**Large adjustable wrench: product brief**

**Who needs it and why**
- Plumbers, farmers and plant fitters, who now carry a set of heavy spanners for big nuts. One hand tool should replace the set.

**What it must do**
- Turn M24, M30, M36 and M42 hexagon nuts: 36, 46, 55 and 65 mm across flats.
- Give at least 180 N m from a 400 N pull near the handle's end, with no lasting set.
- Survive misuse: 1,300 N m on a 52 mm hexagon, the proof torque of the next smaller trade size (450 mm). Afterwards it must still adjust and hold.

**Setting**
- Set by the thumb of the hand that holds it, either way up, with no more than 20 N.
- From shut to the largest nut in under 20 seconds.
- The setting stays when the tool is lifted off, turned over, laid down or slid along a bench.
- No more than 2 mm of slack at the jaw tips.
- The opening can be read in millimetres before the nut is reached.

**Size and handling**
- Fits a 700 mm van drawer. No more than 4 kg.
- The head goes into a 40 mm gap behind a flange.
- Where it is held, the handle is at most 60 x 20 mm, comfortable in a wet glove or a cold hand.
- Hangs on the usual 18 mm wall peg.

**Environment**
- Rain, mud and grease. Care is a wipe and some light oil.

**Business**
- 20,000 a year.
- A cheap product: cost decides between solutions that work.
- We are an ordinary hand-tool maker. In house or at regular suppliers we have sheet-metal work, casting, machining, welding, forging, plastics, heat treatment, wire work, finishing and catalogue hardware.

**Design reasoning**

**What the nut does to the jaws**

A nut under torque bears on the jaws at its corners and pries them apart. A 52 mm hexagon has 30 mm sides, so the proof torque puts 1,300 N m / 0.030 m = 43.3 kN on each jaw. At worst this acts at the outer corner, 45 mm in front of the throat. A normal 200 N m pull gives 6.7 kN. The proof case therefore sizes the head, and the hand sizes the handle.

**Where the moving jaw goes**

One option is a jaw that travels along the handle, with the mouth facing sideways. The shank between the jaws then carries the prying load. A 40 x 13 mm shank would see 43.3 kN x 65 mm = 2.8 kN m, or about 810 MPa, before any teeth are cut in it. I let the jaw slide across the end of the handle instead. The prying load stays in a deep head up to 28 mm thick, and the handle carries only the pull.

The handle leaves the head at 22.5° to the jaw faces. Turning the tool over then splits the 60° swing between nut flats into 45° and 15°.

**Guiding the jaw**

The sliding jaw has a 15.8 mm round slide in a 16 mm bore, joined to its nose by a 9.8 mm web in a 10 mm slot. The bore keeps the jaw in and the slot keeps it from rolling. A T-shaped guide would also work, but its lips would end in tight corners and a T-cutter would have to run the whole length. A round bore is drilled from one end, about eight diameters deep.

The load tips the jaw. Its nut corner is 74 mm from the rack, so the moment is 43.3 kN x 74 mm = 3.2 kN m. The heel presses on the head's front and the slide's tail on the guide's lips. With 68 mm between them, each takes about 47 kN. Without the 28 mm of tail behind the gripping face, the arm would be 40 mm and the force 80 kN.

**Moving it and holding it**

A thumb worm in a window of the head drives a rack on the slide. It is 32 mm across, so it stands 2 mm proud of the 28 mm head on both faces and can be rolled either way up.

The thread has one start and a 9 mm lead. At the middle of the mesh, 27.6 mm across, the lead angle is 5.9°. Steel on steel at a friction of 0.15 locks below 8.5°, and the worm's end face adds friction. A two-start thread of 18 mm lead would set twice as fast, but at 11.7° its flanks would no longer lock.

The jaw pushes the worm against the window wall farther from the fixed jaw. The 22 mm end face with its 10 mm bore has 302 mm², nearly all of it on the wall, so the mean pressure at proof is about 150 MPa. It is higher on the rack's side, because the load is off centre.

A spring in the worm's other end keeps it against this wall, so the worm's 0.8 mm of end play isn't felt. Three coils of 1.4 mm wire, pressed from 17.5 to 9.8 mm, give about 43 N. The spring also supplies drag. Dry, at a friction of 0.3, that is 43 N x 0.3 x (8.4 + 6.3 mm) = 190 N mm. A bench under the tool's whole weight could roll the worm with 36.3 N x 0.3 x 16 mm = 174 N mm. Oil about halves the worm's drag, to 95 N mm, and a stronger spring would cost thumb force. So a domed pad stands on each side of the window, on both faces, 1 mm higher than the worm. The tool lies on two pads and the end of the handle, and a flat bench can't touch the worm.

**Stops and scale**

Closing ends when the jaws meet. Opening ends at 65.9 mm, where the start of the thread butts against the uncut tail of the rack, so no stop piece is needed. The upper face carries 66 engraved lines, 0 to 65 mm, read at the corner where the sliding jaw's throat meets the guide.

**Body and jaw: forged steel**

Cutting the body from 28 mm plate is the simple alternative. The handle alone, 430 x 44 x 28 mm, would then weigh 4.2 kg unless half of it were machined away. At 20,000 a year forging dies pay. Both pieces are drop forged in 42CrMo4 alloy steel, hardened to about 45 HRC, and chrome plated against rain.

Forging asks for a flat parting plane through the middle, 7° of draft and rounded edges. Most faces that fit get 1 mm of stock; the gripping faces and the head's front get 3 mm. The pads are forged with the body. They stand 10 mm behind the milled faces of the head, so the cutter can stop short of them. The body's billet is as stout as the head and is rolled down for the handle, since rolling can only thin it. The forging stays solid across the front of the window until the guide is drilled; otherwise the drill would break out into the opening.

The handle is 13 mm thick and about 40 mm wide at its narrowest. A 2,600 N proof pull at 0.37 m gives about 280 MPa, far below the steel's yield.

**Small pieces**

- The worm is turned from bar, knurled, threaded and hardened.
- The pin is headed from 16MnCr5 and case-hardened. Its 9.85 mm shank bears in both walls. A hard knurl on its head bites into an 11 mm seat, which needs no screw thread and leaves the end flush.
- The spring is coiled from stainless wire.
- The grip is yellow TPE, moulded round the finished body. It is nominally 2 mm thick and also lines the hanging hole, which locks it to the handle.

No catalogue parts are needed; wire and bar are bought as stock.

**Putting it together**

1. Mould the grip on the plated body.
2. Slide the jaw into the guide from the end away from the fixed jaw.
3. Put the spring into the worm, press it in, and lower both into the window. The rack's teeth slant, so the worm must shift sideways as it goes down; 0.8 mm of end play allows this over 7.7 mm of depth.
4. Press the pin in until its tip stops on the cone of its blind hole.
5. Oil it and run the jaw through its travel.

**Check against the brief**

- Nuts of 36 to 65 mm: met; it opens to 65.9 mm. The 59.5 mm deep jaws cover the flats of a 65 mm hexagon, which end 56.3 mm out.
- 180 N m from 400 N: met for leverage. With the hand 60 mm from the end the lever is at least 0.5 m, which gives 200 N m. No lasting set: to be tested; I estimate a peak of 350 MPa.
- 1,300 N m proof: to be tested. I expect the window corners and the fixed jaw's root to yield locally from about 750 N m, and the slide's tail to dent the lips slightly. The set in the opening should be near 0.01 mm.
- Thumb force of 20 N: not shown yet. 190 N mm / 16 mm is 12 N dry, and a couple of newtons more when the jaw is lifted. The thumb's push also adds friction on the pin, and mud adds drag in the guide. Both have to be measured; above 20 N the spring must be made softer.
- Under 20 seconds: to be tested. 65 mm takes 7.2 turns, or 29 quarter-turn strokes.
- Setting kept when lifted off and turned over: met, by the lead angle and the spring's drag. Slid on a flat bench: met, dry or oiled, since the pads hold the worm off it. Whether a gloved thumb still rolls it easily between the pads has to be tried.
- Slack of 2 mm: to be tested; the estimate is up to 1.5 mm at full opening.
- Reading in millimetres: met, on one face only.
- Length of 700 mm: met, 610 mm. Mass of 4 kg: met, about 3.7 kg.
- 40 mm gap: met, 34 mm over the pads.
- Handle of 60 x 20 mm: missed near the head. It is 52 x 17 mm at its widest where held for a pull. The last 10 mm of the grip toward the head swell to about 21 mm, and the hand holds there to set the worm. The grip must start 10 mm farther back; the steel it bares is under 18 mm thick. Comfort in a wet glove or a cold hand has to be tried.
- 18 mm peg: met, the lined hole is 22 mm.
- Rain, mud and grease: to be tested.
- Cost: not costed. Dies, forgings, machining and plating must be priced at 20,000 a year before release.

I accept two trade-offs. The pin sits in a blind hole and can't be driven out, so a worn worm, spring or jaw can't be replaced. At full opening the slide stands about 24 mm out of the head.

design.py (build123d, millimetres) builds the pieces and their assembly, and ends with product, the parts list, where each made piece names the folder of its shop programs. Its other words: bodies: what moves as one, the first standing still; joins: how the copies of a body hold; joints: a tree, each at 0 in the pose drawn; holds_by: the pair that keeps a setting, or hand, or load; stops: copies that meet at the end of a range; couples: gears, screws, belts and cables; springs: their two ends; order: each copy with the way it comes from, and how far; show: about six seconds of the product at work; in_place: wound, tied or threaded where it sits; yearly: how many are made in a year; spec: the ratings, loads, sizes and flows of such a product.

FILE: design.py
"""Adjustable wrench, 600 mm (24 in), opening 65 mm.

Body, jaw and grip share one origin: x runs along the guide from the fixed jaw's face,
y from the front of the guide toward the handle, z from the forgings' parting plane.
"""
from functools import cache
from math import acos, asin, atan, degrees, pi, radians, tan

from build123d import *


# Forgings
DRAFT, EDGE_R, CROWN_R = 7, 2, 12
CLEAR = 16  # above the thickest section, the pads aside
MILL_STOCK = 1
FACE_STOCK = 3  # at the parting, so that draft and edge radius are milled away

# Head; the corners of an outline are x, y, radius
OPENING, AJAR = 65, 0.5
TIP_Y, TIP_R, HEAD_X = -59.5, 3, 99.5
FRONT_HALF, TAPER = 12, 4.5  # the ground faces: half the thickness at y = 0, and their slope
RIDGE_Y, RIDGE_R = 22, 12  # the thickest line of the forging, the pads aside
THROAT_Y, THROAT_ANGLE, THROAT_R = -9, 30, 12  # the throat takes the corner of an ISO 4032 nut, up to M42
CORNER_R = 6  # the end mill leaves the throat's corner round, which eases the jaw's root
FIXED_BACK = [(-33.5, 22, 22), (-30, -26, 100), (-4, TIP_Y, TIP_R)]

# Handle; places are measured along its centre line
HANDLE_ANGLE, HANDLE_X = 22.5, 31
NECK_W, END_W, HANDLE_HALF = 39.5, 48, 6.5  # the steel under the grip
SHOULDER_AT, SHOULDER_R, NECK_AT, NECK_R = 81, 110, 108, 110
FLAT_Y = 110  # here the head has thinned to the handle
EYE_AT, EYE_D = 516, 26
GRIP_Y, GRIP_WALL, GRIP_R, GRIP_LIP = 64, 2, 4.5, 0.8
# Pins of the mould carry the handle from below and clamp both its flats short of the eye; they leave their holes in the grip
REST_D, REST_ACROSS, REST_AT, CLAMP_D, CLAMP_AT = 4, 12, range(150, 500, 100), 5, EYE_AT - 24
GRIP_RISE = 0.2  # the upper wall is the thicker, so the melt leads there and presses the handle on the pins

# Guide and window
GUIDE_Y, GUIDE_D, SLOT_W, LIP_R = 23.5, 16, 10, 1
SLOT_FLOOR = -1  # the keyhole runs right through the head
POCKET_Y, POCKET_H, POCKET_R = -17, 28, 2.5  # the slot slopes out through the jaw's face, its floor clear of the throat's corner
WINDOW_X0, WINDOW_X1, WINDOW_Y0, WINDOW_Y1 = 36, 71, 18.5, 60
RAIL_R, WINDOW_R = 5, 3  # the window's corners at the roots of the rails, and at the back
LIP_GAIN = 2  # the front wall slants back to where the slide's tail bears, which keeps the lips wide there
FLARE_Z, FLARE_FRONT, FLARE_SIDE, FLARE_BACK = 11.5, 2, 3.5, 8  # above the guide the window opens out for the thumb
BRIDGE_Y, BRIDGE_Z = 33.5, 9.5  # the forging stays solid across the window until the guide is drilled

# Millimetre rule, read at the corner where the sliding jaw's throat meets the guide; it has no ticks before zero
ZERO_X, TICK_PITCH, TICKS, TICK_Y, TICK_DEPTH, TICK_W = 25, 1, range(OPENING + 1), 1.5, 0.15, 0.35
TICK_SHORT, TICK_MID, TICK_LONG = 5, 7, 9.5

# Worm: one start, right-handed; its lead angle of 5.9 degrees and the friction of its thrust face lock it
WORM_D, ROOT_D, HUB_D, LEAD, CREST_W, FLANK = 32, 22.5, 22, 9, 2, 20
END_PLAY = 0.8  # taken up by the spring; it lets the worm slide in along the rack's slanted teeth
WORM_X, WORM_L = WINDOW_X0 + END_PLAY, WINDOW_X1 - WINDOW_X0 - END_PLAY
CREST_X, THREAD_X0, THREAD_X1 = 47, 41, 68  # the first crest that stands in the rack, and the ends of the thread
BLUNT_R, BLUNT_L, BLUNT_ARC = 3, 3, 95  # the thread's feather edges are milled off
BLUNT_REACH = HUB_D / 2 + BLUNT_R + 0.1  # the cutter just clears the hub
KNURLS, KNURL_DEPTH = 80, 0.3
RECESS_D, RECESS_L = 15, 9

# Forged domes beside the window, level with the worm's axis, keep a flat bench off the worm; the faces are milled only up to MILL_Y
PAD_HALF, PAD_R, PAD_X, MILL_Y = WORM_D / 2 + 1, 8, (24, 83), 30

# Pin and spring
PIN_Y, PIN_END_X, PIN_HEAD_D = 43, 94.5, 11
BORE_D, PIN_PLAY, HEAD_PLAY = 10, 0.15, 0.1  # the shank bears in both walls
PIN_L, PIN_TIP_D, DRILL_POINT = 70, 5, 118  # pressed home, the pin's pointed tip stops on the cone of its blind hole
PIN_HEAD_L, SEAT_L, PIN_CHAMFER = 13, 15, 0.4
PIN_KNURL_L, PIN_TIGHT = 11, 0.1  # a case-hardened straight knurl bites in the reamed seat; it is drawn smooth over its crests
SPRING_D, WIRE_D, SPRING_COILS, SPRING_FREE = 14, 1.4, 3, 17.5  # its drag holds the worm when the wrench is lifted off and turned over
SPRING_L = RECESS_L + END_PLAY

# Sliding jaw
PLAY = 0.2  # room for quench and plating; heel and slide have the same gap, so both bear
SLIDE_D, WEB_W, HEEL_X, HEEL_Y = GUIDE_D - PLAY, SLOT_W - PLAY, ZERO_X, -PLAY / 2
JAW_BACK = [(4, TIP_Y, TIP_R), (35, -33, 90), (41, 4, 8)]
TAIL_X, SLIDE_X, SLIDE_Y, JAW_R = -28, 55, 14, 5  # ends of the slide
WEB_Y, WEB_FRONT, WEB_R = -7.5, 0.5, 12  # the web forms the other half of the throat
GAPS, GAP_R, ROOT_GAP, BACKLASH = 9, 0.8, 0.6, 0.3  # the rack; its rounded roots clear the worm's crest
GAP_X = [CREST_X - AJAR + (1 - k) * LEAD for k in range(GAPS)]
GAP_Y = PIN_Y - WORM_D / 2 - ROOT_GAP

# Proof load, borrowed from the 450 mm size: 1300 N m on a hexagon of 52 mm, put on near the handle's end.
# The two jaws' forces oppose each other, so the handle carries only the pull. Which jaw meets the hexagon's
# outer corner depends on the way of turning; both loads are stated there
TORQUE, LEVER, NUT_SIDE = 1300e3, 500, 30
NUT_Y = -1.5 * NUT_SIDE
PULL, JAW_FORCE = TORQUE / LEVER, round(TORQUE / NUT_SIDE)

UP = (Align.CENTER, Align.CENTER, Align.MIN)
HANDLE = Pos(HANDLE_X, 0) * Rot(0, 0, -HANDLE_ANGLE)
POCKET = Pos(0, POCKET_Y) * Rot(0, 0, -THROAT_ANGLE) * Pos(0, POCKET_H / 2)
UPPER_FACE = Plane.XY.offset(FRONT_HALF).rotated((TAPER, 0, 0))
LOWER_FACE = Plane.XY.offset(-FRONT_HALF).rotated((-TAPER, 0, 0))
FLARE_FOOT = Plane.XY.offset(FLARE_Z).rotated((-TAPER, 0, 0))


def slope(angle):
    return tan(radians(angle))


THROAT_X = -THROAT_Y / slope(THROAT_ANGLE)
JAW_THROAT_Y = HEEL_Y - HEEL_X * slope(THROAT_ANGLE)
WEB_X = (WEB_Y - WEB_FRONT) / slope(THROAT_ANGLE)
ROOT_W = LEAD - CREST_W - (WORM_D - ROOT_D) * slope(FLANK)
GAP_W = CREST_W + BACKLASH - 2 * ROOT_GAP * slope(FLANK)
CENTRES = PIN_Y - GUIDE_Y
LEAD_ANGLE = round(degrees(atan(LEAD / (pi * (CENTRES + (WORM_D - SLIDE_D) / 2)))), 1)  # halfway down the mesh
POINT = slope(90 - DRILL_POINT / 2)
CREST_Z, THREAD_Z0, THREAD_Z1 = (x - WORM_X for x in (CREST_X, THREAD_X0, THREAD_X1))
# About 1 mm past the rated opening the thread's blunt start butts against the uncut tail of the rack
STOP_ANGLE = degrees(acos((CENTRES**2 + (WORM_D / 2)**2 - (SLIDE_D / 2)**2) / (CENTRES * WORM_D)))
TRAVEL = THREAD_X0 - (GAP_X[-1] - LEAD) - LEAD * STOP_ANGLE / 360


def on_handle(across, along):
    return tuple((HANDLE * Pos(across, along)).position)[:2]


def forged_half(y):
    """Half the thickness over the tapered faces as forged."""
    return FRONT_HALF + MILL_STOCK + y * slope(TAPER)


def tick_length(n):
    return TICK_SHORT if n % 5 else TICK_MID if n % 10 else TICK_LONG


def outline(corners, plane=Plane.XY):
    with BuildSketch(plane) as sketch:
        Polygon(*[corner[:2] for corner in corners], align=None)
        for x, y, radius in (corner for corner in corners if len(corner) == 3):
            fillet(sketch.vertices().sort_by_distance((x, y, 0))[0], radius)
    return sketch.sketch


def drafted(plan, side, radius):
    """The half above the parting: a plan with draft and a crowned flank, as high as the side view, with a rounded rim."""
    with BuildPart() as half:
        extrude(plan, CLEAR, dir=(0, 0, 1))
        draft(half.faces().filter_by(Plane.XY, reverse=True), Plane.XY, DRAFT)
        extrude(side, EYE_AT, both=True, mode=Mode.INTERSECT)
        walls = half.faces().filter_by(lambda face: 0.05 < face.normal_at().Z < 0.2).edges()
        tops = half.faces().filter_by(lambda face: face.normal_at().Z > 0.5).edges()
        fillet([edge for edge in tops if edge in walls], radius)
        mirror(about=Plane.XY)
        fillet(half.edges().filter_by(Plane.XY).filter_by_position(Axis.Z, -0.01, 0.01), CROWN_R)
        split(bisect_by=Plane.XY)
    return half.part


def body_plan():
    end, end_r = EYE_AT + END_W / 2, END_W / 2 - 0.5
    return outline([
        (FACE_STOCK, TIP_Y, TIP_R), (FACE_STOCK, THROAT_Y - FACE_STOCK / 2, JAW_R),
        (THROAT_X + MILL_STOCK, -FACE_STOCK, THROAT_R), (HEAD_X, -FACE_STOCK, JAW_R),
        (*on_handle(NECK_W / 2, NECK_AT), NECK_R), (*on_handle(END_W / 2, end), end_r),
        (*on_handle(-END_W / 2, end), end_r), (*on_handle(-NECK_W / 2, SHOULDER_AT), SHOULDER_R), *FIXED_BACK])


def body_side(skin=0):
    front, back = TIP_Y - CLEAR, EYE_AT + END_W
    ridge, flat = (RIDGE_Y, forged_half(RIDGE_Y) + skin), (FLAT_Y, HANDLE_HALF + skin)
    with BuildSketch(Plane.YZ) as side:
        with BuildLine():
            Polyline(flat, (back, flat[1]), (back, 0), (front, 0), (front, forged_half(front) + skin), ridge)
            TangentArc(flat, ridge, tangent=(-1, 0))
        make_face()
        fillet(side.vertices().sort_by(Axis.Y)[-1], RIDGE_R)
    return side.sketch


def with_eye(half, diameter, radius):
    """The hanging hole, with draft and a rounded mouth."""
    with BuildPart() as handle:
        add(half)
        with Locations(on_handle(0, EYE_AT)):
            Cone(diameter / 2, diameter / 2 + CLEAR * slope(DRAFT), CLEAR, align=UP, mode=Mode.SUBTRACT)
        fillet(handle.edges().filter_by(lambda edge: edge.is_closed).sort_by(Axis.Z)[-1], radius)
    return handle.part


def window(plane=Plane.XY, front=0, side=0, back=0):
    """The window's outline on a plane, with its walls moved outward."""
    x0, x1, y0, y1 = WINDOW_X0 - side, WINDOW_X1 + side, WINDOW_Y0 - front, WINDOW_Y1 + back
    return outline([(x0, y0 + LIP_GAIN, RAIL_R), (x1, y0, RAIL_R), (x1, y1, WINDOW_R), (x0, y1, WINDOW_R)], plane)


def keyhole(diameter, width, floor):
    with BuildSketch(Plane.YZ) as section, Locations((GUIDE_Y, 0)):
        Circle(diameter / 2)
        Rectangle(GUIDE_Y - floor, width, align=(Align.MAX, Align.CENTER))
        fillet(section.vertices().group_by(Axis.X)[1], LIP_R)
    return section.sketch


@cache
def body_forging():
    waist = -MILL_STOCK - FLARE_Z * slope(DRAFT)
    bridge = outline([(0, 0), (BRIDGE_Y, 0), (BRIDGE_Y - BRIDGE_Z * slope(DRAFT), BRIDGE_Z, JAW_R), (GUIDE_Y, BRIDGE_Z, WINDOW_R),
                      (GUIDE_Y - GUIDE_D / 2, CLEAR), (0, CLEAR)], Plane.YZ)
    with BuildPart() as punch:
        loft([window(Plane.XY, *3 * [waist]), window(FLARE_FOOT, *3 * [-MILL_STOCK]),
              window(Plane.XY.offset(CLEAR), FLARE_FRONT, FLARE_SIDE, FLARE_BACK)], ruled=True)
        extrude(bridge, HEAD_X, both=True, mode=Mode.SUBTRACT)
    with BuildPart() as forging:
        add(with_eye(drafted(body_plan(), body_side(), EDGE_R), EYE_D, EDGE_R))
        with Locations([(x, PIN_Y, PAD_HALF - PAD_R) for x in PAD_X]):  # pads
            Sphere(PAD_R)
        add(punch.part, mode=Mode.SUBTRACT)
        mirror(about=Plane.XY)
    return forging.part


@cache
def make_body():
    far, bore, head, tip = HEAD_X + CLEAR, BORE_D / 2, PIN_HEAD_D / 2, PIN_TIP_D / 2
    with BuildPart() as body:
        add(body_forging())
        low, high, back = FRONT_HALF - far * slope(TAPER), FRONT_HALF + MILL_Y * slope(TAPER), EYE_AT + END_W
        milled = outline([(-far, -low), (MILL_Y, -high), (MILL_Y, -far), (back, -far),
                          (back, far), (MILL_Y, far), (MILL_Y, high), (-far, low)], Plane.YZ)
        extrude(milled, EYE_AT, both=True, mode=Mode.INTERSECT)
        mouth = outline([(0, -far), (far, -far), (far, 0), (THROAT_X, 0, THROAT_R), (0, THROAT_Y, CORNER_R)])
        extrude(mouth, CLEAR, both=True, mode=Mode.SUBTRACT)
        extrude(window(), CLEAR, both=True, mode=Mode.SUBTRACT)
        extrude(keyhole(GUIDE_D, SLOT_W, SLOT_FLOOR), far, both=True, mode=Mode.SUBTRACT)
        with BuildSketch(Plane(POCKET * Plane.YZ.location)):  # room for the sliding jaw's web
            RectangleRounded(POCKET_H, SLOT_W, POCKET_R)
        extrude(amount=far, both=True, mode=Mode.SUBTRACT)
        with BuildSketch(), Locations((PIN_END_X, PIN_Y)):  # the pin's seat, and its bore, which ends blind in the far wall
            Polygon((CLEAR, 0), (CLEAR, head), (-SEAT_L, head), (-SEAT_L - (head - bore) * POINT, bore),
                    (-PIN_L + (bore - tip) * POINT, bore), (-PIN_L - tip * POINT, 0), align=None)
        revolve(axis=Axis((0, PIN_Y, 0), (1, 0, 0)), mode=Mode.SUBTRACT)
        with BuildSketch(UPPER_FACE):  # scale
            for n in TICKS:
                with Locations((ZERO_X + n * TICK_PITCH, (TICK_Y + tick_length(n)) / 2)):
                    SlotCenterToCenter(tick_length(n) - TICK_Y, TICK_W, rotation=90)
        extrude(amount=-TICK_DEPTH, taper=45, mode=Mode.SUBTRACT)
    return body.part


@cache
def grip_outside():
    with BuildSketch() as plan:
        add(body_plan())
        offset(amount=GRIP_WALL)
        split(bisect_by=Plane.XZ.offset(-PIN_Y), keep=Keep.BOTTOM)
    with BuildPart() as outside:
        add(with_eye(drafted(plan.sketch, body_side(GRIP_WALL), GRIP_R), EYE_D - 2 * GRIP_WALL, EDGE_R + GRIP_WALL))
        split(bisect_by=Plane.XZ.offset(-GRIP_Y), keep=Keep.BOTTOM)
        fillet(outside.faces().sort_by(Axis.Y)[0].edges().sort_by(Axis.Z)[1:], GRIP_LIP)
        mirror(about=Plane.XY)
    with BuildPart() as skin:
        add(Pos(Z=GRIP_RISE) * outside.part)
        with Locations(HANDLE * Pos(Z=-CLEAR)):
            with Locations([(side * REST_ACROSS, along) for along in REST_AT for side in (-1, 1)]):
                Cylinder(REST_D / 2, CLEAR, align=UP, mode=Mode.SUBTRACT)
            with Locations((0, CLAMP_AT)):
                Cylinder(CLAMP_D / 2, 2 * CLEAR, align=UP, mode=Mode.SUBTRACT)
    return skin.part


def make_grip():
    with BuildPart() as grip:
        add(grip_outside())
        add(body_forging(), mode=Mode.SUBTRACT)
    return grip.part


@cache
def jaw_forging():
    pad = SLIDE_D / 2 + MILL_STOCK
    front, back = TIP_Y - CLEAR, GUIDE_Y + pad
    plan = outline([
        (-FACE_STOCK, TIP_Y, TIP_R), *JAW_BACK, (SLIDE_X, SLIDE_Y, JAW_R), (SLIDE_X, back, JAW_R), (TAIL_X, back, JAW_R),
        (TAIL_X, -MILL_STOCK, JAW_R), (WEB_X, -MILL_STOCK, JAW_R), (-FACE_STOCK, WEB_Y - MILL_STOCK, JAW_R)])
    side = outline([(front, 0), (back + CLEAR, 0), (back + CLEAR, pad), (pad, pad, JAW_R),
                    (EDGE_R, forged_half(EDGE_R), JAW_R), (front, forged_half(front))], Plane.YZ)
    with BuildPart() as forging:
        add(drafted(plan, side, EDGE_R))
        mirror(about=Plane.XY)
    return forging.part


def rack_gaps():
    root, rim, top = GAP_W / 2, GAP_W / 2 + SLIDE_D / 2 * slope(FLANK), GAP_Y + SLIDE_D / 2
    gap = outline([(-root, GAP_Y, GAP_R), (root, GAP_Y, GAP_R), (rim, top), (-rim, top)])
    with BuildSketch() as gaps, Locations([(x, 0) for x in GAP_X]):
        add(gap)
    return gaps.sketch


def make_jaw():
    far = HEAD_X
    with BuildPart() as milled:  # the nose stands on the web, which ends in the round slide
        extrude(outline([(0, -far), (far, -far), (far, HEEL_Y), (HEEL_X, HEEL_Y), (0, JAW_THROAT_Y)]), CLEAR, both=True)
        extrude(keyhole(SLIDE_D, WEB_W, TIP_Y), far, both=True)
    with BuildPart() as jaw:
        add(jaw_forging())
        split(bisect_by=UPPER_FACE, keep=Keep.BOTTOM)
        split(bisect_by=LOWER_FACE, keep=Keep.TOP)
        add(milled.part, mode=Mode.INTERSECT)
        face = outline([(-far, -far), (0, -far), (0, WEB_Y, WEB_R), (WEB_X, WEB_FRONT, WEB_R), (-far, WEB_FRONT)])
        extrude(face, CLEAR, both=True, mode=Mode.SUBTRACT)
        # The teeth lean with the worm's thread
        extrude(rack_gaps(), CLEAR, dir=(-slope(LEAD_ANGLE), 0, 1), both=True, mode=Mode.SUBTRACT)
    return jaw.part


def blunt_path(z, way):
    """Where the crest runs into the end plane at z: in along the blunt face, then round the hub under the feather edge."""
    face = 360 * (z - CREST_Z) / LEAD
    first = face + way * degrees(asin(BLUNT_R / BLUNT_REACH))
    arc = [Vector(BLUNT_REACH, 0).rotate(Axis.Z, first + way * angle) for angle in (0, BLUNT_ARC / 2, BLUNT_ARC)]
    return [Vector(WORM_D / 2 + 2 * BLUNT_R, way * BLUNT_R).rotate(Axis.Z, face), *arc]


def make_worm():
    start, deep = CREST_Z - 1.5 * LEAD, (WORM_D - ROOT_D) / 2 + 0.5
    with BuildPart() as groove:
        with BuildLine():
            Helix(LEAD, LEAD, ROOT_D / 2, center=(0, 0, start))
        with BuildSketch(Plane.XZ), Locations((ROOT_D / 2 + deep / 2, start)):
            Trapezoid(ROOT_W + 2 * deep * slope(FLANK), deep, 90 - FLANK, rotation=90)
        sweep(is_frenet=True)
    with BuildPart() as worm:
        with BuildSketch(Plane.XY.offset(THREAD_Z0)):
            Circle(WORM_D / 2)
            with PolarLocations(WORM_D / 2, KNURLS):  # straight knurl
                RegularPolygon(KNURL_DEPTH, 4, mode=Mode.SUBTRACT)
        extrude(amount=THREAD_Z1 - THREAD_Z0)
        for turn in range(int(WORM_L / LEAD) + 2):
            add(Pos(Z=turn * LEAD) * groove.part, mode=Mode.SUBTRACT)
        for z, way in ((THREAD_Z0, -1), (THREAD_Z1, 1)):  # blunt ends
            outside, *arc = blunt_path(z, way)
            with BuildSketch(Plane.XY.offset(z)):
                SlotArc(Edge.make_three_point_arc(*arc), 2 * BLUNT_R)
                SlotArc(Edge.make_line(outside, arc[0]), 2 * BLUNT_R)
            extrude(amount=BLUNT_L, both=True, mode=Mode.SUBTRACT)
        Cylinder(HUB_D / 2, WORM_L, align=UP)
        Cylinder(BORE_D / 2, WORM_L, align=UP, mode=Mode.SUBTRACT)
        Cylinder(RECESS_D / 2, RECESS_L, align=UP, mode=Mode.SUBTRACT)
    return worm.part


def pin_profile():
    """Radius and height, from the tip to the knurled head."""
    shank, head, knurl = (BORE_D - PIN_PLAY) / 2, (PIN_HEAD_D - HEAD_PLAY) / 2, (PIN_HEAD_D + PIN_TIGHT) / 2
    shoulder, band, edge, tip = PIN_L - PIN_HEAD_L, PIN_L - PIN_KNURL_L, PIN_CHAMFER, PIN_TIP_D / 2
    return [(0, 0), (tip, 0), (shank, (shank - tip) * POINT), (shank, shoulder), (head, shoulder + 2 * edge),
            (head, band - edge), (knurl, band), (knurl, PIN_L - edge), (knurl - edge, PIN_L), (0, PIN_L)]


def make_pin():
    with BuildPart() as pin:
        with BuildSketch(Plane.XZ):
            Polygon(*pin_profile(), align=None)
        revolve(axis=Axis.Z)
    return pin.part


def make_spring():
    with BuildPart() as spring:
        Cylinder(SPRING_D / 2, SPRING_L, align=UP)
        Cylinder(SPRING_D / 2 - WIRE_D, SPRING_L, align=UP, mode=Mode.SUBTRACT)
    return spring.part


SPAN = on_handle(0, EYE_AT)[1] + END_W / 2 - EDGE_R - PIN_Y
LEAN = degrees(atan((PAD_HALF - HANDLE_HALF - GRIP_WALL + GRIP_RISE) / SPAN))
POSE = Pos(0, PIN_Y, PAD_HALF) * Rot(X=-LEAN) * Pos(Y=-PIN_Y)


def on_pin(x):
    return POSE * Plane((x, PIN_Y, 0), x_dir=(0, -1, 0), z_dir=(1, 0, 0)).location


def at(x, y, z):
    return list((POSE * Pos(x, y, z)).position)


def way(x, y, z):
    return list(Vector(at(x, y, z)) - POSE.position)


def turned(opening):
    """The worm's angle at an opening of the jaws."""
    return 360 * (opening - AJAR) / LEAD


if __name__ == "__main__":
    assembly = Compound(children=[
        POSE * make_body(),  # Body-1
        POSE * make_grip(),  # Grip-1
        POSE * Pos(X=AJAR) * make_jaw(),  # Sliding jaw-1
        on_pin(WORM_X) * make_worm(),  # Worm-1
        on_pin(WINDOW_X0) * make_spring(),  # Spring-1
        on_pin(PIN_END_X - PIN_L) * make_pin(),  # Worm pin-1
    ])

product = {
    "name": "Adjustable wrench 600 mm",
    "yearly": 20000,
    "pieces": {
        "Body": {"folder": "body", "material": "alloy steel 42CrMo4", "finish": "chrome"},
        "Sliding jaw": {"folder": "jaw", "material": "alloy steel 42CrMo4", "finish": "chrome"},
        "Worm": {"folder": "worm", "material": "alloy steel 42CrMo4", "finish": "chrome"},
        "Worm pin": {"folder": "pin", "material": "case-hardening steel 16MnCr5", "finish": "chrome"},
        "Spring": {"folder": "spring", "material": "stainless steel 304", "finish": "stainless steel"},  # hard-drawn spring wire
        "Grip": {"folder": "grip", "material": "TPE", "finish": "#ffd400 plastic"},
    },
    "bodies": {"frame": ["Body-1", "Grip-1", "Worm pin-1", "Spring-1"], "worm": ["Worm-1"], "jaw": ["Sliding jaw-1"]},
    "joins": [["Grip-1", "Body-1", "overmould"],
              ["Worm pin-1", "Body-1", "press"]],
    "joints": [
        {"name": "worm", "type": "hinge", "on": "frame", "moves": "worm", "at": at(WORM_X, PIN_Y, 0), "axis": way(-1, 0, 0),
         "range": [turned(0), turned(TRAVEL)], "holds_by": ["Worm-1", "Body-1"]},
        {"name": "jaw", "type": "slide", "on": "frame", "moves": "jaw", "at": at(0, GUIDE_Y, 0), "axis": way(1, 0, 0),
         "range": [-AJAR, TRAVEL - AJAR]},
    ],
    "couples": [{"follows": "jaw", "drive": "worm", "ratio": LEAD / 360, "between": ["Sliding jaw-1", "Worm-1"]}],
    "stops": [{"joint": "jaw", "at": -AJAR, "between": ["Sliding jaw-1", "Body-1"]},
              {"joint": "jaw", "at": TRAVEL - AJAR, "between": ["Sliding jaw-1", "Worm-1"]}],
    "springs": [{"copy": "Spring-1", "from": ["frame", at(WINDOW_X0, PIN_Y, 0)], "to": ["worm", at(WINDOW_X0 + SPRING_L, PIN_Y, 0)]}],
    "order": [
        {"put": ["Body-1"]},
        {"put": ["Grip-1"], "in_place": "poured"},  # injected round the handle in a mould
        {"put": ["Sliding jaw-1"], "from": way(1, 0, 0), "travel": 130},
        {"group": "sprung worm", "steps": [{"put": ["Worm-1"]}, {"put": ["Spring-1"], "from": way(-1, 0, 0), "travel": 15}]},
        {"put": ["@sprung worm"], "path": [way(-END_PLAY, 0, END_PLAY / slope(LEAD_ANGLE)), way(0, 0, 40)]},
        {"put": ["Worm pin-1"], "from": way(1, 0, 0), "travel": 80},
    ],
    "show": [{"move": {"worm": turned(OPENING)}, "seconds": 3}, {"move": {"worm": turned(36)}, "seconds": 1.5},
             {"move": {"worm": 0}, "seconds": 1.5}],
    "spec": {
        "grams": 3700,
        "work": [{"drive": "worm", "by": "finger", "out": "jaw", "travel": OPENING}],
        "loads": [{"on": "Sliding jaw-1", "newtons": JAW_FORCE, "way": way(1, 0, 0), "at": at(AJAR, NUT_Y, 0)},
                  {"on": "Body-1", "newtons": JAW_FORCE, "way": way(-1, 0, 0), "at": at(0, NUT_Y, 0)},
                  {"on": "Grip-1", "newtons": PULL, "way": way(*(HANDLE * Pos(1, 0)).position - HANDLE.position), "at": at(*on_handle(0, LEVER), 0)}],
    },
}
